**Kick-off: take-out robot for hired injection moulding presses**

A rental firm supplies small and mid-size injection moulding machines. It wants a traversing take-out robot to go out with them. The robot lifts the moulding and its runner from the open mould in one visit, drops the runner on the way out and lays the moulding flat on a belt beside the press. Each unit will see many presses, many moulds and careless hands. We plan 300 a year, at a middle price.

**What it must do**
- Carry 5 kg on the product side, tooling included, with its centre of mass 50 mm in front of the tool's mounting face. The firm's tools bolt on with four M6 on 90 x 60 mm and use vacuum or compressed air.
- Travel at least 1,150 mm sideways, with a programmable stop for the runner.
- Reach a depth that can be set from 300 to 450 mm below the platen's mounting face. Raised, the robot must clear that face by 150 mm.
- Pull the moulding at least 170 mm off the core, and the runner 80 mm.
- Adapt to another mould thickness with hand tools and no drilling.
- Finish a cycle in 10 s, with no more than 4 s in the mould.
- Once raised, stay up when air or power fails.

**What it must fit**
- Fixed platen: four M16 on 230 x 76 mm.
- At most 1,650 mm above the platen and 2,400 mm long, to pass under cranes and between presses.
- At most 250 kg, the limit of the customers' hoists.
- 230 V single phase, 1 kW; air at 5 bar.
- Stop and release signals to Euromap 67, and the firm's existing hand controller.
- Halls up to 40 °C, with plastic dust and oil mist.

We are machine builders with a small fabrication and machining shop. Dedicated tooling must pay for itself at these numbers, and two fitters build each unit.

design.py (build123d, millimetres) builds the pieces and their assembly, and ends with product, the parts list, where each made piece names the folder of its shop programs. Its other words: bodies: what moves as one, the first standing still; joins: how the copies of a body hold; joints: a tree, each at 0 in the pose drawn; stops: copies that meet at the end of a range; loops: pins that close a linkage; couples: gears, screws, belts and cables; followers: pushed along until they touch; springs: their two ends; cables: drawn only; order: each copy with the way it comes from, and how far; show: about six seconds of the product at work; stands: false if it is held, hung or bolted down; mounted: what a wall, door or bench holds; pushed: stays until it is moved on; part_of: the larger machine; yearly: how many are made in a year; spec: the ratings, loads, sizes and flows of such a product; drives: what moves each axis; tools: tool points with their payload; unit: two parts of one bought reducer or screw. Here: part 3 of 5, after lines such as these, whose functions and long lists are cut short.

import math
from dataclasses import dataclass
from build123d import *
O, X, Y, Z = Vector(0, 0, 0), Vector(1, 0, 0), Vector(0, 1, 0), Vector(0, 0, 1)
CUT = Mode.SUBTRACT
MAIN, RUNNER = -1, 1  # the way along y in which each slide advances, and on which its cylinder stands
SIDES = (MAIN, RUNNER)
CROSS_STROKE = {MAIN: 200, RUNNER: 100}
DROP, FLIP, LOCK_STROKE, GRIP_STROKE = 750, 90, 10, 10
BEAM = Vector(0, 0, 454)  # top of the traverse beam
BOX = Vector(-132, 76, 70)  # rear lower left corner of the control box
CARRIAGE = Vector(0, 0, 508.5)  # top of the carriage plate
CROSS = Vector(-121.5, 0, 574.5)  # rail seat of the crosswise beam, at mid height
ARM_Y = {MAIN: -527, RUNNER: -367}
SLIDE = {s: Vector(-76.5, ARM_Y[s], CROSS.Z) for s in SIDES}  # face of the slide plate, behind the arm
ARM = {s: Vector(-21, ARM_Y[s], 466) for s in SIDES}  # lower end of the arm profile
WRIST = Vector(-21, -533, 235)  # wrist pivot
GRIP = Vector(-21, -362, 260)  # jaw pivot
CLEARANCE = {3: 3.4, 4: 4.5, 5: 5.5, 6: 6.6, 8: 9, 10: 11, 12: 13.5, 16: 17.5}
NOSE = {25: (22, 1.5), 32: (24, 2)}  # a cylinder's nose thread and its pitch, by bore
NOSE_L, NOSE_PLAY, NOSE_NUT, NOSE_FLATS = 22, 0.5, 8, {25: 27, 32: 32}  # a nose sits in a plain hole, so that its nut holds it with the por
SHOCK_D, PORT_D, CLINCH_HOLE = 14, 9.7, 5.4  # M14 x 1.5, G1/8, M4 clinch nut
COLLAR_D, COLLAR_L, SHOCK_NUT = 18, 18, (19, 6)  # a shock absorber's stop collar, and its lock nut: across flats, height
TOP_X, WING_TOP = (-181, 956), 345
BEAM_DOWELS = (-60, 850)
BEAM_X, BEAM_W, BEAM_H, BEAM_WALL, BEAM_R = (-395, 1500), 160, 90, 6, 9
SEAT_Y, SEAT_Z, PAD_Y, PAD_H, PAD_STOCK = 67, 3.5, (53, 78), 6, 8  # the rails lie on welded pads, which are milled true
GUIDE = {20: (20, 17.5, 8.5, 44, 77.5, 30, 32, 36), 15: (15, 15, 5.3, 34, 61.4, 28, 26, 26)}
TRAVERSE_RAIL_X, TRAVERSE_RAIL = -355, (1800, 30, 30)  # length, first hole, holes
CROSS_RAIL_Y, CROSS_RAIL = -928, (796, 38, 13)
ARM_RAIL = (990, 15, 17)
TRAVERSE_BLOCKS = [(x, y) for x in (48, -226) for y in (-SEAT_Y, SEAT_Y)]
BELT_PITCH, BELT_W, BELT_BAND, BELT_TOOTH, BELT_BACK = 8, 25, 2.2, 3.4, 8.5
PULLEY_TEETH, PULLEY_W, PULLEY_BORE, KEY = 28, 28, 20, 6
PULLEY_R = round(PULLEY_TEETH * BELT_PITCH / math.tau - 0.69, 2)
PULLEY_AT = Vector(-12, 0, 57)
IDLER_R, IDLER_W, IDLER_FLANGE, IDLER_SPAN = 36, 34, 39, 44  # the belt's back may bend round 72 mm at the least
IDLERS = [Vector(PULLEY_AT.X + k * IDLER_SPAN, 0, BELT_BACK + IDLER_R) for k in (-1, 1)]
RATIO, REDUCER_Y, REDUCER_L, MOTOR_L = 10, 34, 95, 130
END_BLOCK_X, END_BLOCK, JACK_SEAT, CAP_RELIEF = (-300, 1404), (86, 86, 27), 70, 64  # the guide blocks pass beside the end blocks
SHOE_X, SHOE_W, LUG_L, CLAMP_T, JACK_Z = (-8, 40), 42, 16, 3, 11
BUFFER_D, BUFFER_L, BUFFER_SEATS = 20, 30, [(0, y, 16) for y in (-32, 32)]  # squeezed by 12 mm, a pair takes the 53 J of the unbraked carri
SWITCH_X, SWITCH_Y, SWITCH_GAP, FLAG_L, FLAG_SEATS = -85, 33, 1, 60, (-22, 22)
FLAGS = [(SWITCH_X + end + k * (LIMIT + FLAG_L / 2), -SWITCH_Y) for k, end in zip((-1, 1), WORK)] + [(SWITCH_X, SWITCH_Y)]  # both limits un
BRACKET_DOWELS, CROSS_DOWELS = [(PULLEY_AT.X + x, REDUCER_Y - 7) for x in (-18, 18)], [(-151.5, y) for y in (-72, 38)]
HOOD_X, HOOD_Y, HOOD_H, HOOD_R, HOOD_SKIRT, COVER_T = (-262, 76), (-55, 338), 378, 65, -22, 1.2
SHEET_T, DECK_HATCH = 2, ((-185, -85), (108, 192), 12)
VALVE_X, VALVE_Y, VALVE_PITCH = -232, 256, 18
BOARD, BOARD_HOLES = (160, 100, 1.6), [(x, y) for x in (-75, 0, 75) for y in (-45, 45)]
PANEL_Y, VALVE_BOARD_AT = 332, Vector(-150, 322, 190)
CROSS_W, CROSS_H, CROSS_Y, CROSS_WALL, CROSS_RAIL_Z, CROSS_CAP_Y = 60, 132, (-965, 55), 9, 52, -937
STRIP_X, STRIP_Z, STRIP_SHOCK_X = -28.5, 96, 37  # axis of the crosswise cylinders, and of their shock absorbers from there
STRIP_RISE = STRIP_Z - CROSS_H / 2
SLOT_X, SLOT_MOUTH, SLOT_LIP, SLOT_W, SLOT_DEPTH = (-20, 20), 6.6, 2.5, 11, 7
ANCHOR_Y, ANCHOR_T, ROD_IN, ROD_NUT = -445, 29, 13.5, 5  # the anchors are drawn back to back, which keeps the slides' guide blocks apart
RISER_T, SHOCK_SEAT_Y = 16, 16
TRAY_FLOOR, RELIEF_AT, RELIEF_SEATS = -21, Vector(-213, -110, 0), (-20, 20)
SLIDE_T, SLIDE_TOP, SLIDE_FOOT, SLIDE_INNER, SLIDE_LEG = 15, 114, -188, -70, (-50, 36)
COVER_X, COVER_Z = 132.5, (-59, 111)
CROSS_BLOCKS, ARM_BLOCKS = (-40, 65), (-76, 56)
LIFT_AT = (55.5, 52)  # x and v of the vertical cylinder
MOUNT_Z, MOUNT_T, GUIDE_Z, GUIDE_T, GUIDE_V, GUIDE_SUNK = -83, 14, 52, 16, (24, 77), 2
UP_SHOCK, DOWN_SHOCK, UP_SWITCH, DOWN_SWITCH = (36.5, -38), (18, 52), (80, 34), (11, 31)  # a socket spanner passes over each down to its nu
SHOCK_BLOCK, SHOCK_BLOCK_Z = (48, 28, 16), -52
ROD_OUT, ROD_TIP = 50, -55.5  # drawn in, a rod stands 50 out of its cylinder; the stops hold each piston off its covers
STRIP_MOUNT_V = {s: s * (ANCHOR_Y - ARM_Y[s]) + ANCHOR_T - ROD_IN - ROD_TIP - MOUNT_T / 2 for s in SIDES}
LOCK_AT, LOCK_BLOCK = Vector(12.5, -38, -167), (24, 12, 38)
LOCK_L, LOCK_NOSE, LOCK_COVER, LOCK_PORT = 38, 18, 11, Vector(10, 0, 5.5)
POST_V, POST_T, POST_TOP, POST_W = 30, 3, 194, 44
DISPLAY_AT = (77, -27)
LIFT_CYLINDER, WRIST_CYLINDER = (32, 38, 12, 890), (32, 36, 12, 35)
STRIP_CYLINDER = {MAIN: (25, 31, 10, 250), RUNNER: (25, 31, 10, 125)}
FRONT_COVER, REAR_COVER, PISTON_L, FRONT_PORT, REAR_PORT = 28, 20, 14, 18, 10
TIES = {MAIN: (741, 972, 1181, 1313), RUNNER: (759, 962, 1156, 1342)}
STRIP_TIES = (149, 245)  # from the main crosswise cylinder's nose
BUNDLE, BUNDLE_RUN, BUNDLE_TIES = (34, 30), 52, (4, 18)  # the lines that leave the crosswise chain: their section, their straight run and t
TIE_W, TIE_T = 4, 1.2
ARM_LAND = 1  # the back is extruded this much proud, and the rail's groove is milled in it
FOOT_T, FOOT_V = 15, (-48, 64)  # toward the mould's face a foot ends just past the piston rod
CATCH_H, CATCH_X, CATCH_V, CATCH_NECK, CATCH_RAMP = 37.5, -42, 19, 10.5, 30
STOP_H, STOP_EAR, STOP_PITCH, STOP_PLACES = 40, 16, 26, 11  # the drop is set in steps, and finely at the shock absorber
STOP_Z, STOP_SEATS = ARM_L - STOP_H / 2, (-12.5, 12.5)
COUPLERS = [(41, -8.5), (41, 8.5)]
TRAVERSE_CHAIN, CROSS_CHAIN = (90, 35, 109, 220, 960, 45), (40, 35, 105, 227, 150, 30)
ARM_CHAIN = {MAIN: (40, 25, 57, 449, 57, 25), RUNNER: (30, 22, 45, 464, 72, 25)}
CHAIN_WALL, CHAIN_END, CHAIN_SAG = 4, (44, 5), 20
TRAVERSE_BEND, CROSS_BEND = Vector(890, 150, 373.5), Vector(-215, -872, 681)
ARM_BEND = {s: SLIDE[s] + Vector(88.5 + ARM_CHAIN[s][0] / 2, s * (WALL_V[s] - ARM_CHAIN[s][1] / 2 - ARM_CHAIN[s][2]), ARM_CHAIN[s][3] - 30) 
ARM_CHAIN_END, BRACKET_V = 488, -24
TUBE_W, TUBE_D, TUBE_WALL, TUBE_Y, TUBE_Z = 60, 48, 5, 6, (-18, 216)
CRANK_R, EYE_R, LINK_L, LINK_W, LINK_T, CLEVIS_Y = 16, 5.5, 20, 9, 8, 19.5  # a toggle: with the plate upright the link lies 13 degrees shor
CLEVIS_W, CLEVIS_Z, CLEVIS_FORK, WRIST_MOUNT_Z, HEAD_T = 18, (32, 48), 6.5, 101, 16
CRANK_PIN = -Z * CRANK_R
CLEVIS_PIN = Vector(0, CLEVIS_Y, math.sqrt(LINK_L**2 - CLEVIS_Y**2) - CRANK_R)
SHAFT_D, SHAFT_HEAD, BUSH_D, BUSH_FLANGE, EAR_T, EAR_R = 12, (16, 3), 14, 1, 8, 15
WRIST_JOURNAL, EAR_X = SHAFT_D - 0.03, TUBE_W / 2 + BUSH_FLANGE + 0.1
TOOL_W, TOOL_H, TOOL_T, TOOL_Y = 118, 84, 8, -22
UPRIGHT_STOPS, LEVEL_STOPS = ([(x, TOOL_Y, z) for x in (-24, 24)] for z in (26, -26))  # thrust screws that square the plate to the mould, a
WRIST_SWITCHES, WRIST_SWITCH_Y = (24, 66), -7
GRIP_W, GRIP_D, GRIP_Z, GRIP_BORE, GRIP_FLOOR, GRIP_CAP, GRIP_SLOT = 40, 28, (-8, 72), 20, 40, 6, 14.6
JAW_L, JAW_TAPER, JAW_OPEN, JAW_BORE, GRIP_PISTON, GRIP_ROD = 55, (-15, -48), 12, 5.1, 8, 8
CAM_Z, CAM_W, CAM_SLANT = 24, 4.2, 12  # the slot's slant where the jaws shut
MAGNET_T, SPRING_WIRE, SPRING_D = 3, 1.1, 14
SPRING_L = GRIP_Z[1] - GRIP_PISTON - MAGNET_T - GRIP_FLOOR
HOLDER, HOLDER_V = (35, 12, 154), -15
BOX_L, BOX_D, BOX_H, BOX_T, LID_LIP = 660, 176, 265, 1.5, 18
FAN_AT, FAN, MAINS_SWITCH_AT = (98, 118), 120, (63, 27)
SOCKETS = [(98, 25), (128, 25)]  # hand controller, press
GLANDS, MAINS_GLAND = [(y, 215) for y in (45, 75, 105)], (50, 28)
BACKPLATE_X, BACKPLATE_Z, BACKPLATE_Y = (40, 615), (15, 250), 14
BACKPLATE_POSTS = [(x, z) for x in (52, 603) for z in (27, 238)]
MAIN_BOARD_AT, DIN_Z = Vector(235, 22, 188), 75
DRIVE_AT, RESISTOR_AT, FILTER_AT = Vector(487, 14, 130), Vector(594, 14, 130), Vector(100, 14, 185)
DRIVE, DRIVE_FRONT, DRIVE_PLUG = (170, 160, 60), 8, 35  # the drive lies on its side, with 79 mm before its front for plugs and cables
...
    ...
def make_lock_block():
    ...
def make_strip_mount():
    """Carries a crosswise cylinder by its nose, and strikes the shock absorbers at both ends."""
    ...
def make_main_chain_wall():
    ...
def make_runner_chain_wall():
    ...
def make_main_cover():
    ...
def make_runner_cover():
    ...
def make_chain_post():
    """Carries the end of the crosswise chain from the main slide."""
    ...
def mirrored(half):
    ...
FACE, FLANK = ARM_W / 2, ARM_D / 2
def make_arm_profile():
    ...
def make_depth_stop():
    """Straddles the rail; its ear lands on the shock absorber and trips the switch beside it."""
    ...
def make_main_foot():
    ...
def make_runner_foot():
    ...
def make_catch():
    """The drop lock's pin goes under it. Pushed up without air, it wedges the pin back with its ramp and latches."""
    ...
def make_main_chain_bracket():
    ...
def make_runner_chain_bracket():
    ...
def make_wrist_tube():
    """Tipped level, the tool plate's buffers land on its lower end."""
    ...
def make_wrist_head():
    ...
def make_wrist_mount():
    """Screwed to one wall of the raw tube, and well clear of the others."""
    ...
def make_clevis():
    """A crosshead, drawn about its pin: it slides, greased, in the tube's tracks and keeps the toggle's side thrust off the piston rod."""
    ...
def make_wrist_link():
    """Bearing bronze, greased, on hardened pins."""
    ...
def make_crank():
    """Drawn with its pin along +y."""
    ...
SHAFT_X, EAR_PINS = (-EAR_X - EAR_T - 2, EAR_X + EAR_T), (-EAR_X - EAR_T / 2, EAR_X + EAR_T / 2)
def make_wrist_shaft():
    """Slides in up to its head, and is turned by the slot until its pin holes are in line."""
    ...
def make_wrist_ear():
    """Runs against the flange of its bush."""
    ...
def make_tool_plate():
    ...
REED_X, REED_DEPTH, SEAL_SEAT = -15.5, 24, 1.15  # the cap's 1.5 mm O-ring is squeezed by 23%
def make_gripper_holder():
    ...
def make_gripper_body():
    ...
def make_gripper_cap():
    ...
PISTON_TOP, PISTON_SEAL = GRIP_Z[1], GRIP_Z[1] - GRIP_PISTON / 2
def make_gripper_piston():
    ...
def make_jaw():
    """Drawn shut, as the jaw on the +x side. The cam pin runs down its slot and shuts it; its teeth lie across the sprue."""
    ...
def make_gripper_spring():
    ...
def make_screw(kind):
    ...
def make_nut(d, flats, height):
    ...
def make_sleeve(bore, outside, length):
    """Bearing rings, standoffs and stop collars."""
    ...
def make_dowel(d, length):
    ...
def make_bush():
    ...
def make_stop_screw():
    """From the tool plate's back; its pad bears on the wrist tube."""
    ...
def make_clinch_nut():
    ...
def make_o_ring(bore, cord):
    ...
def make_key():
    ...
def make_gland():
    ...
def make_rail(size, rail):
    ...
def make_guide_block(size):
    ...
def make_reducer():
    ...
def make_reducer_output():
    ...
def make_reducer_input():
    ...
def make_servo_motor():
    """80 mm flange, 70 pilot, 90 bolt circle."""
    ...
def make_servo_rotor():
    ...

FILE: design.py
def make_belt_run():
    """The open belt as it lies on the beam, from shoe to shoe. The loop that travels over the pulley is a piece of its own."""
    first, last, land = END_BLOCK_X[0] - SHOE_X[1], END_BLOCK_X[1] + SHOE_X[1], BELT_BACK - BELT_BAND
    count, back = round((last - first) / BELT_PITCH), BELT_BACK + 0.2  # the clamp plates squeeze it, and its tension presses it against the idlers
    teeth = [first + BELT_PITCH / 2 + k * (last - first - BELT_PITCH) / (count - 1) for k in range(count)]
    under = [p for x in teeth for p in ((x - 2.6, land), (x - 1.4, land - BELT_TOOTH), (x + 1.4, land - BELT_TOOTH), (x + 2.6, land))]
    with BuildPart() as part:
        prism(Y, [(first + 0.2, land), *under, (last - 0.2, land), (last - 0.2, back), (first + 0.2, back)], BELT_W)
    return part.part


def make_belt_loop():
    """Drawn about the pulley, without the teeth that lie in it."""
    idler = Vector(IDLER_SPAN, BEAM.Z + IDLERS[1].Z - PULLEY_AT.Z - CARRIAGE.Z)
    on_pulley, on_idler = PULLEY_R + BELT_BAND / 2, IDLER_R + BELT_BAND / 2
    leave = math.degrees(math.atan2(idler.Y, idler.X) + math.acos((on_pulley + on_idler) / idler.length))
    spoke, along = X.rotate(Axis.Z, leave), X.rotate(Axis.Z, leave - 90)
    with BuildSketch() as half:
        with BuildLine():
            CenterArc(O, on_pulley, 90, leave - 90)
            Line(spoke * on_pulley, idler - spoke * on_idler)
            CenterArc(idler, on_idler, leave + 180, 62 - leave)
        trace(line_width=BELT_BAND)
        for run in (20, 20 + BELT_PITCH):
            Polygon(*(spoke * (PULLEY_R + out) + along * (run + a) for out, a in ((0.1, -2.6), (-BELT_TOOTH, -1.4), (-BELT_TOOTH, 1.4), (0.1, 2.6))), align=None)
        mirror(about=Plane.YZ)
    with BuildPart() as part:
        prism(Y, half.sketch, BELT_W)
    return part.part


def make_buffer(d, length, stud):
    with BuildPart() as part:
        turned([(0, -1.5 * stud), (stud / 2, -1.5 * stud), (stud / 2, 0), (d / 2, 0), (d / 2 - 0.5, length), (0, length)])
    return part.part


# ---------------------------------------------------------------- pneumatics
def barrel_length(cylinder):
    return cylinder[3] + FRONT_COVER + REAR_COVER + PISTON_L


def make_barrel(cylinder):
    """From the shoulder of its nose along +z; the G1/8 ports face +x."""
    bore, outside, rod, _ = cylinder
    length, face, nose = barrel_length(cylinder), outside / 2 - 1, NOSE[bore][0] / 2
    with BuildPart() as part:
        turned([(rod / 2 + 0.05, -NOSE_L), (nose, -NOSE_L), (nose, 0), (outside / 2, 0), (outside / 2, length - 1.5), (outside / 2 - 1.5, length), (0, length), (0, length - REAR_COVER),
                (bore / 2, length - REAR_COVER), (bore / 2, FRONT_COVER), (rod / 2 + 0.05, FRONT_COVER)])
        for z, way in ((FRONT_PORT, Z), (length - REAR_PORT, -Z)):
            slab((face, outside), outside, (z - 8.5, z + 8.5), CUT)
            holes(PORT_D, [(face, 0, z)], -X, 6.5)
            holes(3, [(face - 5, 0, z)], way, 11)
    return part.part


def make_piston_rod(cylinder, piston, thread, shoulder, tip):
    """In the barrel's coordinates: where the piston begins, the thread's size, and where the rod and its thread end."""
    bore, _, rod, _ = cylinder
    with BuildPart() as part:
        turned([(0, tip), (thread / 2, tip), (thread / 2, shoulder), (rod / 2, shoulder), (rod / 2, piston), (bore / 2 - 0.05, piston), (bore / 2 - 0.05, piston + PISTON_L), (0, piston + PISTON_L)])
    return part.part


WRIST_TIP = CLEVIS_PIN.Z + CLEVIS_Z[0] + 4 - WRIST_MOUNT_Z
LIFT_ROD = (FRONT_COVER + LIFT_CYLINDER[3] + ROD_OUT + ROD_TIP, 10, ROD_TIP + 30.5, ROD_TIP)  # ordered with a longer thread, for the foot and its two nuts
STRIP_ROD = {s: (FRONT_COVER + STRIP_CYLINDER[s][3] + ROD_OUT + ROD_TIP, 10, ROD_TIP + 22, ROD_TIP) for s in SIDES}
WRIST_ROD = (FRONT_COVER + 1.5, 10, WRIST_TIP + 22, WRIST_TIP)  # ordered with a shorter rod
THROTTLE, SHORT_THROTTLE, THROTTLE_SOCKET = (56, 22), (32, 16), 24


def make_throttle(length, socket, tube):
    """Exhaust throttle on a swivel elbow: the stud points to -x, the tube's socket to -z."""
    with BuildPart() as part:
        turned([(2, -5.5), (PORT_D / 2, -5.5), (PORT_D / 2, 0), (7, 0), (7, 4), (6.5, 4), (6.5, socket + 8), (2.5, socket + 8), (2.5, length - 5), (4.5, length - 5), (4.5, length), (0, length), (0, socket + 2), (2, socket + 2)], X)
        rounds(12, [(socket, 0, -4)], -Z, THROTTLE_SOCKET - 4)
        holes(tube, [(socket, 0, -10)], -Z, THROTTLE_SOCKET)
        holes(3, [(socket, 0, 0)], -Z, 11)
    return part.part


def make_push_in():
    with BuildPart() as part:
        turned([(1, -4), (2.5, -4), (2.5, 0), (5, 0), (5, 15), (2, 15), (2, 4), (1, 4)])
    return part.part


def make_coupler():
    with BuildPart() as part:
        turned([(2, -FOOT_T - 4), (5, -FOOT_T - 4), (5, 0), (7.5, 0), (7.5, 20), (6, 22), (6, 28), (3, 28), (3, 14), (2, 14)])
    return part.part


def make_shock_absorber():
    """From its tip along -z. It is drawn pushed in flush with its stop collar, which takes the thrust 1 mm before the stroke ends."""
    with BuildPart() as part:
        turned([(0, 0), (6, 0), (6, -7), (3, -7), (3, -8), (SHOCK_D / 2, -8), (SHOCK_D / 2, -72), (5, -72), (5, -78), (0, -78)])
    return part.part


def make_lock_cylinder():
    """A spring behind the piston pushes the pin out; air from the port in the front cover draws it back."""
    back = LOCK_COVER + LOCK_STROKE + 8
    with BuildPart() as part:
        turned([(4.05, -LOCK_NOSE), (SHOCK_D / 2, -LOCK_NOSE), (SHOCK_D / 2, 0), (11, 0), (11, LOCK_L - 2), (9, LOCK_L), (2.05, LOCK_L), (2.05, back), (8, back), (8, LOCK_COVER), (4.05, LOCK_COVER)])
        slab((LOCK_PORT.X, 11), 22, (0, LOCK_COVER), CUT)
        holes(5, [LOCK_PORT], -X, 4.8)
        holes(1.6, [LOCK_PORT - X * 4.4], Z, LOCK_COVER)
        holes(1.6, [(-6, 0, back)], Z, LOCK_L)  # vents the spring's room
    return part.part


def make_lock_pin():
    """Its knob draws it back by hand."""
    tip, piston, knob = -LOCK_NOSE - 4.5, LOCK_COVER + LOCK_STROKE, LOCK_L + LOCK_STROKE + 1
    with BuildPart() as part:
        turned([(0, tip), (3, tip), (4, tip + 1), (4, piston), (7.95, piston), (7.95, piston + 8), (2, piston + 8), (2, knob), (4, knob), (9, knob + 5), (9, knob + 8), (0, knob + 8)])
    return part.part


def make_manifold():
    with BuildPart() as part:
        slab((-21, 8 * VALVE_PITCH + 21), 58, (0, 25))
        passes(MANIFOLD_SCREWS, CARRIAGE + Vector(VALVE_X, VALVE_Y, SHEET_T))
        rounds(18, [(4 * VALVE_PITCH, -29, 12)], -Y, 22)  # supply
        holes(10, [(4 * VALVE_PITCH, -51, 12)], Y, 18)
        rounds(14, [(k * VALVE_PITCH, 29, 12) for k in (1, 7)], Y, 26)  # silencers
    return part.part


def make_valve(solenoids, outlets, tube):
    with BuildPart() as part:
        slab(17, 56, (0, 27))
        for k in (1, -1)[:solenoids]:
            slab(16, (28 * k, 68 * k), (2, 25))
            slab(12, (48 * k, 66 * k), (25, 38))
        for y in (8, -8)[:outlets]:
            rounds(tube + 5, [(0, y, 27)], Z, 14)
            holes(tube, [(0, y, 41)], -Z, 12)
    return part.part


def make_regulator():
    with BuildPart() as part:
        slab((-3, 0), 80, (-40, 15))
        holes(CLEARANCE[4], REGULATOR_SEATS, X, 3)
        slab((-52, -3), 44, 44)
        rounds(34, [(-28, 0, 22)], Z, 46)
        rounds(38, [(-28, 0, -22)], -Z, 72)
        rounds(12, [(-28, 0, -94)], -Z, 14)
        rounds(40, [(-52, 0, 0)], -X, 16)
        slab((-52, -12), (22, 62), 40)  # shut-off valve, with its knob
        rounds(26, [(-32, 44, 20)], Z, 18)
        slab((-52, -12), (40, 48), (38, 52))
        rounds(18, [(-34, -40, 0)], Y, 120)
        holes(10, [(-34, -40, 0)], Y, 120)
    return part.part


def make_ejector():
    with BuildPart() as part:
        slab(48, (0, 16), 30)
        holes(4, [(x, 0, 0) for x in (-15, 15)], Y, 8)
        rounds(11, [(x, 8, 15) for x in (-16, 0, 16)], Z, 10)
        for x, tube in ((-16, 4), (0, 6), (16, 6)):  # to the switch, vacuum, air
            holes(tube, [(x, 8, 25)], -Z, 9)
    return part.part


def make_vacuum_switch():
    """Its clips spring out behind the cover."""
    with BuildPart() as part:
        slab((-22, 0), 30, (-18, 12))
        slab((0, 1.5), 36, (-21, 15))
        for k in (-1, 1):
            prism(Z, [(-COVER_T, 15 * k), (-COVER_T, 15.7 * k), (-7, 15 * k)], (-8, 2))
    return part.part


def make_display():
    with BuildPart() as part:
        slab((1.5, 2), 25, 21)
    return part.part


def make_tie(barrel, tube):
    """Round a barrel and the tube that runs along it at +x."""
    reach, lean = barrel / 2 + tube / 2, math.acos((barrel - tube) / (barrel + tube))
    with BuildPart() as part:
        for grow, mode in ((TIE_T, Mode.ADD), (0, CUT)):
            big, small = barrel / 2 + grow, tube / 2 + grow
            rounds(2 * big, [O], Z, TIE_W, mode)
            rounds(2 * small, [(reach, 0)], Z, TIE_W, mode)
            prism(Z, mirrored([(big * math.cos(lean), big * math.sin(lean)), (reach + small * math.cos(lean), small * math.sin(lean))]), (0, TIE_W), mode)
        slab((reach + tube / 2 + 0.5, reach + tube / 2 + 5), 5, (0, TIE_W))
    return part.part


def make_bundle_tie():
    """Round the chain post's top and the lines that lie on it."""
    with BuildPart() as part:
        for grow, mode in ((TIE_T, Mode.ADD), (0, CUT)):
            side = [(POST_W / 2 + grow, -POST_T - grow), (POST_W / 2 + grow, 0), (BUNDLE[0] / 2 + grow, BUNDLE[1] + grow, 4 + grow)]
            prism(Y, side + [(-x, *rest) for x, *rest in side[::-1]], TIE_W, mode)
        slab(5, TIE_W, (BUNDLE[1] + 0.5, BUNDLE[1] + 5))
    return part.part


# ---------------------------------------------------------------- switches
def make_round(d, length):
    """Round switches and studs."""
    with BuildPart() as part:
        rounds(d, [O], Z, length)
    return part.part


def make_reed_switch(barrel):
    with BuildPart() as part:
        rounds(barrel + 1.6, [(0, 0, -4)], Z, 8)
        slab((barrel / 2 - 1, barrel / 2 + 8), 9, 22)
        holes(barrel, [(0, 0, -11)], Z, 22)
    return part.part


def make_junction():
    with BuildPart() as part:
        slab(40, (0, 18), 44)
        holes(4, [(x, 0, 0) for x in (-10, 10)], Y, 11)
    return part.part


# ---------------------------------------------------------------- cable chains
def make_chain(chain, sag=0, inner_pad=False):
    """About the middle of its bend, which lies toward +x; the leg at -z is the screwed one."""
    width, thick, radius, first, second, pitch = chain

    def leg(length, z, drop):
        count = max(round(length / pitch), 1)
        return [(-length * k / count, z - drop * min(1.6 * k / count, 1)) for k in range(count + 1)]

    count = round(math.pi * radius / pitch)
    bend = [(radius * math.sin(math.pi * k / count), -radius * math.cos(math.pi * k / count)) for k in range(1, count)]
    pins = leg(first, -radius, 0)[::-1] + bend + leg(second, radius, sag)

    def band(half):
        return beside(pins, half), beside(pins, -half)

    inner, outer = band(thick / 2)
    with BuildPart() as part:
        core = band(thick / 2 - 1.5)
        prism(Y, core[0] + core[1][::-1], width - 3)
        links = []
        for k in range(len(pins) - 1):
            a, b, c, d = (Vector(p) for p in (inner[k], inner[k + 1], outer[k + 1], outer[k]))
            gap = (b - a).normalized() * 0.8
            start, end = gap * (k > 0), gap * (k < len(pins) - 2)
            links += outline([tuple(p)[:2] for p in (a + start, b - end, c - end, d + start)]).faces()
        prism(Y, Sketch(links), width)
        room = band(thick / 2 - CHAIN_WALL)
        prism(Y, room[0] + room[1][::-1], width - 6, CUT)
        for k in (-1, 1):
            holes(thick / 5, [((p[0] * 0.7 + q[0] * 0.3), k * width / 2, (p[1] * 0.7 + q[1] * 0.3)) for p, q in zip(pins, pins[1:])], -k * Y, 1)
        holes(4, [(x - first, 0, -radius + (thick / 2 - CHAIN_WALL if inner_pad else -thick / 2)) for x in (10, 30)], Z, CHAIN_WALL)
    return part.part


def make_chain_end(width, height):
    length, base = CHAIN_END
    with BuildPart() as part:
        slab(length, width + 4, (0, height))
        slab(length, width + 0.2, (base - 0.1, height), CUT)
        holes(4, [(-10, 0), (10, 0)], Z, base)
    return part.part


def make_edge_trim():
    (x0, x1), (y0, y1), radius = DECK_HATCH
    with BuildPart() as part:
        for grow, z, mode in ((3, (-1.5, 0), Mode.ADD), (0, (0, SHEET_T), Mode.ADD), (3, (SHEET_T, SHEET_T + 1.5), Mode.ADD), (-1.5, (-2, 4), CUT)):
            prism(Z, rectangle((x0 - grow, x1 + grow), (y0 - grow, y1 + grow), radius + grow), z, mode)
    return part.part


def make_strain_relief():
    """Grips the lines of both slides where they leave the hood; its foam inserts aren't drawn."""
    with BuildPart() as part:
        prism(Y, [(-26, 0), (26, 0), (26, 38), (28.5, 38), (28.5, 68), (-31, 68), (-31, 38), (-26, 38)], 16)
        slab((-19.5, 15.5), 16, (9, 36), CUT)
        slab((-26.5, 24), 16, (46.5, 63.5), CUT)
        holes(4, [(x, 0) for x in RELIEF_SEATS], Z, 8.6)
    return part.part


# ---------------------------------------------------------------- in the control box; they stand on y = 0
DIN_RAIL = [(-17.5, 7.5), (-12.5, 7.5), (-12.5, 1), (12.5, 1), (12.5, 7.5), (17.5, 7.5), (17.5, 6.5), (13.5, 6.5), (13.5, 0), (-13.5, 0), (-13.5, 6.5), (-17.5, 6.5)]  # EN 60715, 35 x 7.5
DIN_SIZES = {"Breaker": (36, 82, 76), "Contactor": (45, 77, 90), "Safety relay": (22.5, 100, 115), "Power supply": (40, 90, 106), "Terminal strip": (72, 46, 48)}


def make_din_rail():
    with BuildPart() as part:
        prism(X, [(y, z) for z, y in DIN_RAIL], (60, 324))
        passes(DIN_SCREWS, BOX + Vector(0, BACKPLATE_Y, DIN_Z))
    return part.part


def make_din_part(name):
    width, height, depth = DIN_SIZES[name]
    with BuildPart() as part:
        slab(width, (4.5, 0.7 * depth), height)
        slab(width, (0.7 * depth, depth), 0.55 * height)
        slab(width, (6.5, 7.5), 35, CUT)
        slab(width, (0, 6.5), 32, CUT)
        for k in (-1, 1):
            holes(5, [(width * (j / 4 - 0.375), 0.7 * depth, k * (height / 2 - 5.5)) for j in range(4)], -Y, 4)
    return part.part


def make_footed(width, height, depth, fins=0):
    """A case with a screw tab at each end."""
    with BuildPart() as part:
        slab(width, (0, depth), height)
        slab(20, (0, 3), height + 28)
        holes(CLEARANCE[4], [(0, 0, k * (height / 2 + 8)) for k in (-1, 1)], Y, 3)
        for k in range(fins):
            slab((width / 2 - 12, width / 2), (10 + 11 * k, 17 + 11 * k), height, CUT)
    return part.part


def make_terminal_face(width, height, depth):
    """The insulating front of a case, with its terminals and sockets."""
    with BuildPart() as part:
        slab(width, (depth, depth + 8), height)
    return part.part


def make_drive_terminals():
    """The drive's front, with the plugs of the control and encoder cables in it."""
    length, height, depth = DRIVE
    front = -length / 2 - DRIVE_FRONT
    with BuildPart() as part:
        slab((front, -length / 2), (2, depth), height)
        for z in (-10, 40):
            slab((front - DRIVE_PLUG, front), (35, 49), (z - 18, z + 18))
    return part.part


def make_fan():
    with BuildPart() as part:
        prism(X, rectangle(FAN, FAN, 6), (-38, 0))
        holes(FAN - 6, [O], -X, 38)
        rounds(44, [(-2, 0, 0)], -X, 36)
        slab((-38, -35), FAN - 4, 6)
        slab((-38, -35), 6, FAN - 4)
        holes(4, [(0, y, z) for y in (-52.5, 52.5) for z in (-52.5, 52.5)], -X, 14)
    return part.part


def make_fan_filter():
    with BuildPart() as part:
        prism(X, rectangle(FAN - 2, FAN - 2, 4), (0, 7))
        for k in range(12):
            slab((0, 7), 92, (8 * k - 46, 8 * k - 42), CUT)
        passes(FAN_SCREWS, BOX + Vector(BOX_L, *FAN_AT))
        holes(9, [(3, y, z) for y in (-52.5, 52.5) for z in (-52.5, 52.5)], X, 4)
    return part.part

def make_mains_switch():
    with BuildPart() as part:
        slab((-24, 0), 25.6, 31.6)
        slab((0, 3), 32, 38)
        prism(Y, [(3, -13), (3, 13), (8, 13), (4, 0), (4, -13)], 22)
        for k in (-1, 1):
            prism(Y, [(-BOX_T, 15.8 * k), (-BOX_T, 16.5 * k), (-8, 15.8 * k)], 12)
    return part.part


def make_socket():
    with BuildPart() as part:
        turned([(0, -12), (8, -12), (8, 0), (11.5, 0), (11.5, 2.5), (9, 2.5), (9, 12), (7, 12), (7, 4), (0, 4)])
        slab((6, 7.5), 2.5, (4, 12))  # key
    return part.part


def make_slot_nut():
    with BuildPart() as part:
        slab((-3.5, 0), 10, 36)
        holes(4, [(0, 0, z) for z in (-11, 11)], -X, 3.5)
    return part.part


def make_cross_slot_nut():
    with BuildPart() as part:
        prism(Y, rectangle(SLOT_W - 0.4, (SLOT_LIP + 0.3 - SLOT_DEPTH, 0), 0.6), 20)
        holes(6, [O], -Z, SLOT_DEPTH)
    return part.part


# ---------------------------------------------------------------- places
def at(point, up=Z, across=None):
    """A piece's origin at this point, its z along up and its x along across."""
    return Location(Plane(Vector(point), x_dir=across or (Y if abs(up.X) > 0.5 else X), z_dir=up))


def on_slide(s, x, v, z):
    return SLIDE[s] + Vector(x, s * v, z)


def on_arm(s, x, v, z):
    return ARM[s] + Vector(x, s * v, z)


def either_way(s, point):
    """Blocks that both slides share lie upside down on the main one."""
    return at(point, s * Z)


def screw_copies(kind):
    screw = make_screw(kind)
    return [at(p, -s.way) * screw for s in SCREWS if s.kind == kind for p in s.seats]


PULLEY = CARRIAGE + PULLEY_AT
REDUCER, MOTOR = PULLEY + Y * REDUCER_Y, PULLEY + Y * (REDUCER_Y + REDUCER_L)
LIFT = {s: on_slide(s, *LIFT_AT, MOUNT_Z + MOUNT_T / 2) for s in SIDES}
STRIP = {s: Vector(CROSS.X + STRIP_X, ARM_Y[s] + s * (STRIP_MOUNT_V[s] + MOUNT_T / 2), CROSS.Z + STRIP_Z) for s in SIDES}
LOCK = {s: SLIDE[s] + LOCK_AT - Y * LOCK_BLOCK[1] / 2 for s in SIDES}
FLIPPER = WRIST + Vector(0, TUBE_Y, WRIST_MOUNT_Z)
PORT_SIDE, REED_SIDE = {MAIN: Z, RUNNER: -X}, {MAIN: -X, RUNNER: Z}
CYLINDER_PLACES = {"lift": {s: at(LIFT[s], Z, s * Y) for s in SIDES}, "strip": {s: at(STRIP[s], s * Y, PORT_SIDE[s]) for s in SIDES}, "wrist": at(FLIPPER, Z, Y)}
LANDING = ARM[MAIN].Z + STOP_Z - STOP_EAR / 2 - DROP - CROSS.Z
LOCK_PLACES = {s: at(LOCK[s], -Y, Z) for s in SIDES}
# Shock absorbers for down, up, advanced and back: the tip, the way it faces, the seat of the lock nut and the way the nut stands
SHOCKS = [(on_slide(s, *DOWN_SHOCK, LANDING), Z, on_slide(s, *DOWN_SHOCK, GUIDE_Z + GUIDE_T / 2), Z) for s in SIDES]
SHOCKS += [(on_slide(s, *UP_SHOCK, ARM[s].Z - CROSS.Z), -Z, on_slide(s, *UP_SHOCK, SHOCK_BLOCK_Z - SHOCK_BLOCK[2] / 2), -Z) for s in SIDES]
SHOCKS += [(CROSS + Vector(STRIP_X + STRIP_SHOCK_X, SHOCK_TIP[s], STRIP_Z), -s * Y, SHOCK_BRACKET[s] + Vector(STRIP_SHOCK_X, s * RISER_T / 2, STRIP_RISE), s * Y) for s in SIDES]
SHOCKS += [(STRIP[s] - s * Vector(STRIP_SHOCK_X, MOUNT_T, 0), s * Y, ANCHOR[s] + Vector(-s * STRIP_SHOCK_X, s * ANCHOR_T / 2, STRIP_RISE), s * Y) for s in SIDES]
SHOCK_NUTS = [(seat, way) for _, _, seat, way in SHOCKS] + [(LOCK[s] + Y * LOCK_BLOCK[1], Y) for s in SIDES]
CHAIN_PLACES = {"traverse": at(TRAVERSE_BEND), "cross": at(CROSS_BEND, -Z, -Y), **{s: at(ARM_BEND[s], -s * Y, Z) for s in SIDES}}
LINK_LEAN = math.degrees(math.asin(CLEVIS_Y / LINK_L))
VALVES = ("main drop", "main advance", "runner drop", "runner advance", "wrist", "locks", "ejector", "tool grip", "gripper")
VALVE_AT = {name: CARRIAGE + Vector(VALVE_X + VALVE_PITCH * k, VALVE_Y, SHEET_T + 25) for k, name in enumerate(VALVES)}
REEDS = {s: [STRIP_ROD[s][0] + PISTON_L / 2 - out for out in (CROSS_STROKE[s], 0)] for s in SIDES}
# M8 switches for arm up, wrist and arm down: the sensing face, the way the body runs from it, and the seat of the nut
SENSORS = [(on_slide(s, *UP_SWITCH, ARM[s].Z - CROSS.Z + SWITCH_GAP), Z, on_slide(s, *UP_SWITCH, MOUNT_Z + MOUNT_T / 2)) for s in SIDES]
SENSORS += [(WRIST + Vector(-CLEVIS_W / 2 - SWITCH_GAP, WRIST_SWITCH_Y, z), -X, WRIST + Vector(-TUBE_W / 2, WRIST_SWITCH_Y, z)) for z in WRIST_SWITCHES]
DOWN_SENSORS = [(on_slide(s, *DOWN_SWITCH, LANDING - SWITCH_GAP), -Z, on_slide(s, *DOWN_SWITCH, GUIDE_Z + GUIDE_T / 2 + 4)) for s in SIDES]
SENSOR_L, DOWN_SENSOR_L = 40, 60
STUDS = [(BOX + EARTH_STUD, Z), (BOX + LID_STUD, -Y)]
WALL_HOLES = [(BOX + Vector(BOX_L, *p), X) for p in SOCKETS + GLANDS] + [(BOX + Vector(0, *MAINS_GLAND), -X)]


def port(place, cylinder, rear, socket):
    """Where a throttle sits on a barrel, and the way its socket points."""
    z = barrel_length(cylinder) - REAR_PORT if rear else FRONT_PORT
    return place * at((cylinder[1] / 2 - 1, 0, z), -socket * Z, X)


THROTTLES = [port(CYLINDER_PLACES["lift"][s], LIFT_CYLINDER, True, -1) for s in SIDES]
SHORT_THROTTLES = [port(CYLINDER_PLACES["lift"][s], LIFT_CYLINDER, False, 1) for s in SIDES]
SMALL_THROTTLES = [port(CYLINDER_PLACES["strip"][s], STRIP_CYLINDER[s], rear, -1 if rear else 1) for s in SIDES for rear in (False, True)]
SMALL_THROTTLES += [port(CYLINDER_PLACES["wrist"], WRIST_CYLINDER, rear, 1) for rear in (False, True)]

if __name__ == "__main__":
    beam_cap, end_block, belt_shoe, clamp_plate, flag, buffer = make_beam_cap(), make_end_block(), make_belt_shoe(), make_clamp_plate(), make_flag(), make_buffer(BUFFER_D, BUFFER_L, 6)
    rail_pad, rod_anchor, shock_block, bush = make_rail_pad(), make_rod_anchor(), make_shock_block(), make_bush()
    traverse_rail, cross_rail, arm_rail = make_rail(20, TRAVERSE_RAIL), make_rail(20, CROSS_RAIL), make_rail(15, ARM_RAIL)
    block_20, block_15 = make_guide_block(20), make_guide_block(15)
    idler, idler_axle, striker, hood_end, shock_bracket = make_idler(), make_idler_axle(), make_striker(), make_hood_end(), make_shock_bracket()
    lift_mount, barrel_guide, lock_block, strip_mount = make_lift_mount(), make_barrel_guide(), make_lock_block(), make_strip_mount()
    arm_profile, depth_stop, catch, ear, jaw = make_arm_profile(), make_depth_stop(), make_catch(), make_wrist_ear(), make_jaw()
    lift_barrel, lift_rod = make_barrel(LIFT_CYLINDER), make_piston_rod(LIFT_CYLINDER, *LIFT_ROD)
    shock, lock_cylinder, lock_pin = make_shock_absorber(), make_lock_cylinder(), make_lock_pin()
    throttle, short_throttle, small_throttle = make_throttle(*THROTTLE, 8), make_throttle(*SHORT_THROTTLE, 8), make_throttle(*SHORT_THROTTLE, 6)
    push_in, coupler, tie = make_push_in(), make_coupler(), make_tie(LIFT_CYLINDER[1], 8)
    strip_reed = make_reed_switch(STRIP_CYLINDER[MAIN][1])
    junction, slot_nut, gland, socket, clinch_nut = make_junction(), make_slot_nut(), make_gland(), make_socket(), make_clinch_nut()
    ends = [at(BEAM + X * x, Z, k * X) for k, x, _ in ENDS]
    idler_seats = [at(BEAM + p + Y * y, Y) for p in IDLERS for y in (-IDLER_W / 2, IDLER_SEAT)]
    rod_nuts = [*(at(on_arm(s, 0, LIFT_AT[1], z)) for s in SIDES for z in (0, -FOOT_T - ROD_NUT)), at(WRIST + Vector(0, TUBE_Y, CLEVIS_PIN.Z + CLEVIS_Z[1])), *(at(ANCHOR[s] + Vector(0, s * ANCHOR_T / 2, STRIP_RISE), s * Y) for s in SIDES)]
    assembly = Compound(children=[
        make_foot_plate(),  # Foot plate-1
        make_front_side(),  # Front side-1
        make_rear_side(),  # Rear side-1
        make_wing_web(),  # Wing web-1
        make_back_web(),  # Back web-1
        make_top_plate(),  # Top plate-1
        *[at(p) * make_dowel(10, 24) for p in [*((x, 0, WING_TOP + 4) for x in BEAM_DOWELS), *(CARRIAGE + Vector(*p, -16) for p in CROSS_DOWELS)]],  # Dowel 10x24
        at(BEAM) * make_traverse_beam(),  # Traverse beam-1
        *[at(BEAM + X * (TRAVERSE_RAIL_X + TRAVERSE_RAIL[0] / 2), Z, k * X) * rail_pad for k in (-1, 1)],  # Rail pad
        *[at(BEAM + Vector(x, 0, -BEAM_H / 2), Z, k * X) * beam_cap for k, _, x in ENDS],  # Beam cap
        *[at(BEAM + Vector(TRAVERSE_RAIL_X, y, SEAT_Z)) * traverse_rail for y in (-SEAT_Y, SEAT_Y)],  # Traverse rail
        *[at(BEAM + Vector(x, y, SEAT_Z), Z, X * math.copysign(1, x)) * block_20 for x, y in TRAVERSE_BLOCKS],  # Traverse block
        *[at(BEAM + Vector(p)) * flag for p in FLAGS],  # Flag
        *[place * end_block for place in ends],  # End block
        *[place * belt_shoe for place in ends],  # Belt shoe
        *[place * Pos(Z * BELT_BACK) * clamp_plate for place in ends],  # Clamp plate
        *[place * at(p, -X) * buffer for place in ends for p in BUFFER_SEATS],  # Buffer
        at(BEAM) * make_belt_run(),  # Belt run-1
        at(BEAM) * make_chain_tray(),  # Chain tray-1
        CHAIN_PLACES["traverse"] * make_chain(TRAVERSE_CHAIN, CHAIN_SAG),  # Traverse chain-1
        at(BOX) * make_control_box(),  # Control box-1
        at(BOX + Vector(-BOX_T - LID_PLAY, BOX_D + 2 * BOX_T, BOX_H + BOX_T), -Z) * make_box_lid(),  # Box lid-1
        at(BOX) * make_backplate(),  # Backplate-1
        *[at(BOX + Vector(x, 0, z), Y) * make_sleeve(5, 7.1, 12) for x, z in BACKPLATE_POSTS],  # Standoff M5x12
        *[at(p, way) * clinch_nut for _, p, way in CLINCH_NUTS],  # Clinch nut M4
        *[at(p, way) * make_round(4, 10) for p, way in STUDS],  # Earth stud
        *[at(p + way * BOX_T, way) * make_nut(4, 7, 3.2) for p, way in STUDS],  # Nut M4
        at(BOX + Vector(0, BACKPLATE_Y, DIN_Z)) * make_din_rail(),  # DIN rail-1
        at(BOX + Vector(DIN_PARTS["Breaker"], BACKPLATE_Y, DIN_Z)) * make_din_part("Breaker"),  # Breaker-1
        at(BOX + Vector(DIN_PARTS["Contactor"], BACKPLATE_Y, DIN_Z)) * make_din_part("Contactor"),  # Contactor-1
        at(BOX + Vector(DIN_PARTS["Safety relay"], BACKPLATE_Y, DIN_Z)) * make_din_part("Safety relay"),  # Safety relay-1
        at(BOX + Vector(DIN_PARTS["Power supply"], BACKPLATE_Y, DIN_Z)) * make_din_part("Power supply"),  # Power supply-1
        at(BOX + Vector(DIN_PARTS["Terminal strip"], BACKPLATE_Y, DIN_Z)) * make_din_part("Terminal strip"),  # Terminal strip-1
        at(BOX + DRIVE_AT) * make_footed(*DRIVE, 4),  # Servo drive-1
        at(BOX + DRIVE_AT) * make_drive_terminals(),  # Drive terminals-1
        at(BOX + RESISTOR_AT) * make_footed(36, 80, 20),  # Braking resistor-1
        at(BOX + FILTER_AT) * make_footed(52, 64, 30),  # Mains filter-1
        at(BOX + FILTER_AT) * make_terminal_face(44, 60, 30),  # Filter terminals-1
        at(BOX + MAIN_BOARD_AT, Y) * make_main_board(),  # Main board-1
        at(BOX + Vector(BOX_L - BOX_T, *FAN_AT)) * make_fan(),  # Fan-1
        at(BOX + Vector(BOX_L, *FAN_AT)) * make_fan_filter(),  # Fan filter-1
        at(BOX + Vector(BOX_L, *MAINS_SWITCH_AT)) * make_mains_switch(),  # Mains switch-1
        *[at(p, way) * socket for p, way in WALL_HOLES[:2]],  # Socket
        *[at(p, way) * gland for p, way in WALL_HOLES[2:]],  # Gland
        *[at(p - way * BOX_T, -way) * make_nut(16, 20, 4) for p, way in WALL_HOLES],  # Panel nut
        at(BOX + REGULATOR_AT) * make_regulator(),  # Filter regulator-1
        at(CARRIAGE) * make_carriage_plate(),  # Carriage plate-1
        *[at(CARRIAGE + p) * striker for p in STRIKERS],  # Striker
        at(CARRIAGE) * make_motor_bracket(),  # Motor bracket-1
        *[at(BEAM + p) * idler_axle for p in IDLERS],  # Idler axle
        *[at(BEAM + p, Y) * idler for p in IDLERS],  # Idler
        *[place * make_sleeve(12, 17.1, 8) for place in idler_seats],  # Idler inner ring
        *[place * make_sleeve(17.2, 28, 8) for place in idler_seats],  # Idler outer ring
        at(REDUCER) * make_reducer(),  # Reducer-1
        at(REDUCER) * make_reducer_output(),  # Reducer output-1
        at(REDUCER) * make_reducer_input(),  # Reducer input-1
        at(MOTOR) * make_servo_motor(),  # Servo motor-1
        at(MOTOR) * make_servo_rotor(),  # Servo rotor-1
        at(PULLEY + Vector(0, 0.5, 9.5)) * make_key(),  # Key-1
        at(PULLEY, Y, Z) * make_pulley(),  # Pulley-1
        at(PULLEY - Y * PULLEY_W / 2, -Y) * make_pulley_washer(),  # Pulley washer-1
        at(PULLEY) * make_belt_loop(),  # Belt loop-1
        *[at(BEAM + Vector(SWITCH_X, y, 7.5)) * make_round(12, 62) for y in (-SWITCH_Y, SWITCH_Y)],  # Traverse switch
        *[at(CARRIAGE + Vector(SWITCH_X, y, 0)) * make_nut(12, 18, 6) for y in (-SWITCH_Y, SWITCH_Y)],  # Nut M12x1
        at(CARRIAGE) * make_deck(),  # Deck-1
        at(CARRIAGE) * make_edge_trim(),  # Edge trim-1
        at((TRAVERSE_END_X, TRAVERSE_BEND.Y, CARRIAGE.Z), -Z) * make_chain_end(TRAVERSE_CHAIN[0], 62),  # Traverse chain end-1
        at(CARRIAGE + Vector(VALVE_X, VALVE_Y, SHEET_T)) * make_manifold(),  # Manifold-1
        *[at(VALVE_AT[name]) * make_valve(2, 2, 8) for name in ("main drop", "runner drop")],  # Drop valve
        *[at(VALVE_AT[name]) * make_valve(2, 2, 6) for name in ("main advance", "runner advance", "wrist")],  # Double valve
        *[at(VALVE_AT[name]) * make_valve(2, 1, 6) for name in ("ejector", "tool grip")],  # Single valve
        at(VALVE_AT["locks"]) * make_valve(1, 2, 4),  # Lock valve-1
        at(VALVE_AT["gripper"]) * make_valve(2, 1, 4),  # Gripper valve-1
        *[at(p + s.way * (BOARD[2] + 10), -s.way) * make_sleeve(3, 4.2, 10) for s in (MAIN_BOARD_SCREWS, VALVE_BOARD_SCREWS) for p in s.seats],  # Standoff M3x10
        at(CARRIAGE + VALVE_BOARD_AT, -Y) * make_valve_board(),  # Valve board-1
        at(CARRIAGE) * make_hood(),  # Hood-1
        *[at(CARRIAGE + X * x) * hood_end for x in (HOOD_X[0], HOOD_X[1] - COVER_T)],  # Hood end
        at(CROSS) * make_cross_beam(),  # Cross beam-1
        at(CROSS) * make_root_bracket(),  # Root bracket-1
        at(CROSS + Vector(-CROSS_W / 2, CROSS_CAP_Y, 0), Z, -Y) * make_cross_cap(),  # Cross cap-1
        at(CROSS) * make_cross_tray(),  # Cross tray-1
        at(RELIEF_AT + Z * (CROSS.Z + TRAY_FLOOR)) * make_strain_relief(),  # Strain relief-1
        *[at(CROSS + Vector(0, CROSS_RAIL_Y, z), X) * cross_rail for z in (-CROSS_RAIL_Z, CROSS_RAIL_Z)],  # Cross rail
        *[at(CROSS + Vector(0, ARM_Y[s] + s * v, z), X, s * Y) * block_20 for s in SIDES for v in CROSS_BLOCKS for z in (-CROSS_RAIL_Z, CROSS_RAIL_Z)],  # Cross block
        *[at(p - Z * joint.grip) * make_cross_slot_nut() for joint in (ANCHOR_SCREWS, SHOCK_BRACKET_SCREWS) for p in joint.seats],  # Cross slot nut
        *[at(ANCHOR[s], Z, -s * X) * rod_anchor for s in SIDES],  # Rod anchor
        *[at(SHOCK_BRACKET[s]) * shock_bracket for s in SIDES],  # Shock bracket
        CHAIN_PLACES["cross"] * make_chain(CROSS_CHAIN, inner_pad=True),  # Cross chain-1

        at((CROSS_BEND.X, CROSS_END_Y, CROSS.Z + TRAY_FLOOR), Z, Y) * make_chain_end(CROSS_CHAIN[0], 39),  # Cross chain end-1
        at(SLIDE[MAIN]) * make_main_slide_plate(),  # Main slide plate-1
        at(SLIDE[RUNNER]) * make_runner_slide_plate(),  # Runner slide plate-1
        *[at(on_slide(s, GUIDE[15][5], 0, z), -X, Z) * block_15 for s in SIDES for z in ARM_BLOCKS],  # Arm block
        *[either_way(s, on_slide(s, 0, 0, MOUNT_Z)) * lift_mount for s in SIDES],  # Lift mount
        *[either_way(s, on_slide(s, 0, 0, GUIDE_Z)) * barrel_guide for s in SIDES],  # Barrel guide
        *[at(on_slide(s, 0, UP_SHOCK[1], SHOCK_BLOCK_Z)) * shock_block for s in SIDES],  # Shock block
        *[at(SLIDE[s] + LOCK_AT - X * LOCK_AT.X) * lock_block for s in SIDES],  # Lock block
        *[at(on_slide(s, -SLIDE_T, STRIP_MOUNT_V[s], STRIP_Z)) * strip_mount for s in SIDES],  # Strip mount
        CYLINDER_PLACES["strip"][MAIN] * make_barrel(STRIP_CYLINDER[MAIN]),  # Main strip cylinder-1
        CYLINDER_PLACES["strip"][MAIN] * make_piston_rod(STRIP_CYLINDER[MAIN], *STRIP_ROD[MAIN]),  # Main strip rod-1
        CYLINDER_PLACES["strip"][RUNNER] * make_barrel(STRIP_CYLINDER[RUNNER]),  # Runner strip cylinder-1
        CYLINDER_PLACES["strip"][RUNNER] * make_piston_rod(STRIP_CYLINDER[RUNNER], *STRIP_ROD[RUNNER]),  # Runner strip rod-1
        *[CYLINDER_PLACES["lift"][s] * lift_barrel for s in SIDES],  # Lift cylinder
        *[CYLINDER_PLACES["lift"][s] * lift_rod for s in SIDES],  # Lift rod
        *[at(p - Z * MOUNT_T, -Z) * make_nut(NOSE[32][0], NOSE_FLATS[32], NOSE_NUT) for p in (*LIFT.values(), FLIPPER)],  # Nut M24x2
        *[at(STRIP[s] - s * Y * MOUNT_T, -s * Y) * make_nut(NOSE[25][0], NOSE_FLATS[25], NOSE_NUT) for s in SIDES],  # Nut M22x1.5
        *[LOCK_PLACES[s] * lock_cylinder for s in SIDES],  # Lock cylinder
        *[LOCK_PLACES[s] * lock_pin for s in SIDES],  # Lock pin
        *[at(tip, way) * shock for tip, way, _, _ in SHOCKS],  # Shock absorber
        *[at(tip, -way) * make_sleeve(SHOCK_D, COLLAR_D, COLLAR_L) for tip, way, _, _ in SHOCKS],  # Stop collar
        *[at(seat, way, Y if way.Z else Z) * make_nut(SHOCK_D, *SHOCK_NUT) for seat, way in SHOCK_NUTS],  # Nut M14x1.5
        *[place * throttle for place in THROTTLES],  # Throttle
        *[place * short_throttle for place in SHORT_THROTTLES],  # Short throttle
        *[place * small_throttle for place in SMALL_THROTTLES],  # Small throttle
        *[place * push_in for place in [*(LOCK_PLACES[s] * at(LOCK_PORT, X) for s in SIDES), at(GRIP + Z * (GRIP_Z[1] + GRIP_CAP))]],  # Push-in fitting
        *[at((LIFT[s].X, LIFT[s].Y, z), Z, s * Y) * tie for s in SIDES for z in TIES[s]],  # Cable tie
        *[at(STRIP[MAIN] - Y * y, -Y, PORT_SIDE[MAIN]) * make_tie(STRIP_CYLINDER[MAIN][1], 6) for y in STRIP_TIES],  # Strip cable tie
        *[at((CROSS_BEND.X, CROSS_BEND.Y + CROSS_CHAIN[3] + y, CROSS.Z + POST_TOP)) * make_bundle_tie() for y in BUNDLE_TIES],  # Bundle tie
        *[at(STRIP[s] + s * Y * y, s * Y, REED_SIDE[s]) * strip_reed for s in SIDES for y in REEDS[s]],  # Strip reed switch
        *[at(face, way) * make_round(8, SENSOR_L) for face, way, _ in SENSORS],  # Proximity switch
        *[at(face, way) * make_round(8, DOWN_SENSOR_L) for face, way, _ in DOWN_SENSORS],  # Down switch
        *[at(seat, way) * make_nut(8, 13, 4) for _, way, seat in SENSORS + DOWN_SENSORS],  # Nut M8x1
        at(SLIDE[MAIN]) * make_main_chain_wall(),  # Main chain wall-1
        at(SLIDE[RUNNER]) * make_runner_chain_wall(),  # Runner chain wall-1
        at(SLIDE[MAIN]) * make_chain_post(),  # Chain post-1
        at(SLIDE[MAIN] + EJECTOR_AT) * make_ejector(),  # Ejector-1
        *[at(SLIDE[s] + JUNCTION_AT[s]) * junction for s in SIDES],  # Sensor junction
        at(SLIDE[MAIN]) * make_main_cover(),  # Main cover-1
        at(SLIDE[RUNNER]) * make_runner_cover(),  # Runner cover-1
        at(on_slide(MAIN, COVER_X, *DISPLAY_AT)) * make_vacuum_switch(),  # Vacuum switch-1
        at(on_slide(MAIN, COVER_X, *DISPLAY_AT)) * make_display(),  # Vacuum display-1
        CHAIN_PLACES[MAIN] * make_chain(ARM_CHAIN[MAIN]),  # Main chain-1
        CHAIN_PLACES[RUNNER] * make_chain(ARM_CHAIN[RUNNER]),  # Runner chain-1
        at(on_arm(MAIN, ARM_BEND[MAIN].X - ARM[MAIN].X, BRACKET_V, ARM_CHAIN_END), -Y, Z) * make_chain_end(ARM_CHAIN[MAIN][0], 29),  # Main chain end-1
        at(on_arm(RUNNER, ARM_BEND[RUNNER].X - ARM[RUNNER].X, BRACKET_V, ARM_CHAIN_END), Y, Z) * make_chain_end(ARM_CHAIN[RUNNER][0], 26),  # Runner chain end-1
        *[at(ARM[s]) * arm_profile for s in SIDES],  # Arm profile
        *[at(ARM[s] - X * FACE, -X, Z) * arm_rail for s in SIDES],  # Arm rail
        *[either_way(s, on_arm(s, -FACE - ARM_LAND, 0, STOP_Z)) * depth_stop for s in SIDES],  # Depth stop
        *[at(on_arm(s, FACE - 1.8, 0, ARM_CHAIN_END + 43)) * slot_nut for s in SIDES],  # Slot nut
        at(ARM[MAIN]) * make_main_chain_bracket(),  # Main chain bracket-1
        at(ARM[RUNNER]) * make_runner_chain_bracket(),  # Runner chain bracket-1
        at(ARM[MAIN]) * make_main_foot(),  # Main foot-1
        at(ARM[RUNNER]) * make_runner_foot(),  # Runner foot-1
        *[at(on_arm(s, CATCH_X, 0, -FOOT_T)) * catch for s in SIDES],  # Catch
        *[place * make_nut(10, 16, ROD_NUT) for place in rod_nuts],  # Nut M10x1.25
        at(ARM[MAIN] + Vector(COUPLERS[0])) * coupler,  # Grip coupling-1
        at(ARM[MAIN] + Vector(COUPLERS[1])) * coupler,  # Vacuum coupling-1
        at(WRIST + Z * TUBE_Z[1]) * make_wrist_head(),  # Wrist head-1
        at(WRIST) * make_wrist_tube(),  # Wrist tube-1
        at(WRIST + Z * WRIST_MOUNT_Z) * make_wrist_mount(),  # Wrist mount-1
        CYLINDER_PLACES["wrist"] * make_barrel(WRIST_CYLINDER),  # Wrist cylinder-1
        CYLINDER_PLACES["wrist"] * make_piston_rod(WRIST_CYLINDER, *WRIST_ROD),  # Wrist rod-1
        at(WRIST + CLEVIS_PIN) * make_clevis(),  # Clevis-1
        at(WRIST + CRANK_PIN) * Rot(-LINK_LEAN, 0, 0) * make_wrist_link(),  # Wrist link-1
        at(WRIST) * Rot(-FLIP, 0, 0) * make_crank(),  # Crank-1
        *[place * make_dowel(5, 18) for place in [*(at(WRIST + p - X * 9, X) for p in (CLEVIS_PIN, CRANK_PIN)), *(at(CARRIAGE + Vector(*p, -10)) for p in BRACKET_DOWELS)]],  # Dowel 5x18
        *[at(WRIST + k * X * TUBE_W / 2, k * X) * bush for k in (-1, 1)],  # Wrist bush
        at(WRIST) * make_wrist_shaft(),  # Wrist shaft-1
        *[at(WRIST + k * X * EAR_X, k * Z, k * X) * ear for k in (-1, 1)],  # Wrist ear
        at(WRIST - Y * 9, Y) * make_dowel(4, 18),  # Dowel 4x18-1
        *[at(WRIST + Vector(x, 0, -EAR_R)) * make_dowel(4, 2 * EAR_R) for x in EAR_PINS],  # Dowel 4x30
        at(WRIST) * make_tool_plate(),  # Tool plate-1
        *[at(WRIST + p, Y) * make_stop_screw() for p in UPRIGHT_STOPS],  # Stop screw
        *[at(WRIST + p, Y) * make_buffer(12, TUBE_Z[0] - TOOL_Y, 4) for p in LEVEL_STOPS],  # Wrist buffer
        at(on_arm(RUNNER, 0, HOLDER_V, -FOOT_T)) * make_gripper_holder(),  # Gripper holder-1
        at(GRIP) * make_gripper_body(),  # Gripper body-1
        at(GRIP + Z * GRIP_Z[1]) * make_gripper_cap(),  # Gripper cap-1
        at(GRIP + Z * (GRIP_Z[1] - SEAL_SEAT / 2)) * make_o_ring(21, 1.5),  # Cap seal-1
        at(GRIP) * make_gripper_piston(),  # Gripper piston-1
        at(GRIP + Z * PISTON_SEAL) * make_o_ring(17.2, 1.5),  # Piston seal-1
        at(GRIP + Z * (GRIP_FLOOR + SPRING_L)) * make_sleeve(GRIP_ROD + 0.1, 19, MAGNET_T),  # Piston magnet-1
        at(GRIP + Z * GRIP_FLOOR) * make_gripper_spring(),  # Gripper spring-1
        *[at(GRIP) * Rot(0, 0, turn) * Rot(0, -JAW_OPEN, 0) * jaw for turn in (0, 180)],  # Jaw
        at(GRIP - Y * GRIP_D / 2, Y) * make_dowel(5, GRIP_D),  # Jaw pivot-1
        at(GRIP + Vector(0, -7, CAM_Z), Y) * make_dowel(4, 14),  # Cam pin-1
        at(GRIP + Vector(REED_X, 0, GRIP_Z[1] - REED_DEPTH)) * make_round(4, REED_DEPTH + 8),  # Sprue switch-1
        *screw_copies("Button screw M4x6"),  # Button screw M4x6
        *screw_copies("Button screw M4x8"),  # Button screw M4x8
        *screw_copies("Button screw M4x10"),  # Button screw M4x10
        *screw_copies("Button screw M4x12"),  # Button screw M4x12
        *screw_copies("Button screw M4x16"),  # Button screw M4x16
        *screw_copies("Button screw M5x8"),  # Button screw M5x8
        *screw_copies("Button screw M5x10"),  # Button screw M5x10
        *screw_copies("Button screw M5x12"),  # Button screw M5x12
        *screw_copies("Countersunk screw M4x12"),  # Countersunk screw M4x12
        *screw_copies("Screw M3x8"),  # Screw M3x8
        *screw_copies("Screw M3x12"),  # Screw M3x12
        *screw_copies("Screw M4x8"),  # Screw M4x8
        *screw_copies("Screw M4x10"),  # Screw M4x10
        *screw_copies("Screw M4x12"),  # Screw M4x12
        *screw_copies("Screw M4x16"),  # Screw M4x16
        *screw_copies("Screw M4x30"),  # Screw M4x30
        *screw_copies("Screw M5x10"),  # Screw M5x10
        *screw_copies("Screw M5x12"),  # Screw M5x12
        *screw_copies("Screw M5x16"),  # Screw M5x16
        *screw_copies("Screw M5x20"),  # Screw M5x20
        *screw_copies("Screw M5x25"),  # Screw M5x25
        *screw_copies("Screw M5x40"),  # Screw M5x40
        *screw_copies("Screw M6x10"),  # Screw M6x10
        *screw_copies("Screw M6x12"),  # Screw M6x12
        *screw_copies("Screw M6x16"),  # Screw M6x16
        *screw_copies("Screw M6x20"),  # Screw M6x20
        *screw_copies("Screw M6x25"),  # Screw M6x25
        *screw_copies("Screw M6x30"),  # Screw M6x30
        *screw_copies("Screw M6x40"),  # Screw M6x40
        *screw_copies("Screw M8x10"),  # Screw M8x10
        *screw_copies("Screw M8x30"),  # Screw M8x30
        *screw_copies("Screw M12x25"),  # Screw M12x25
    ])
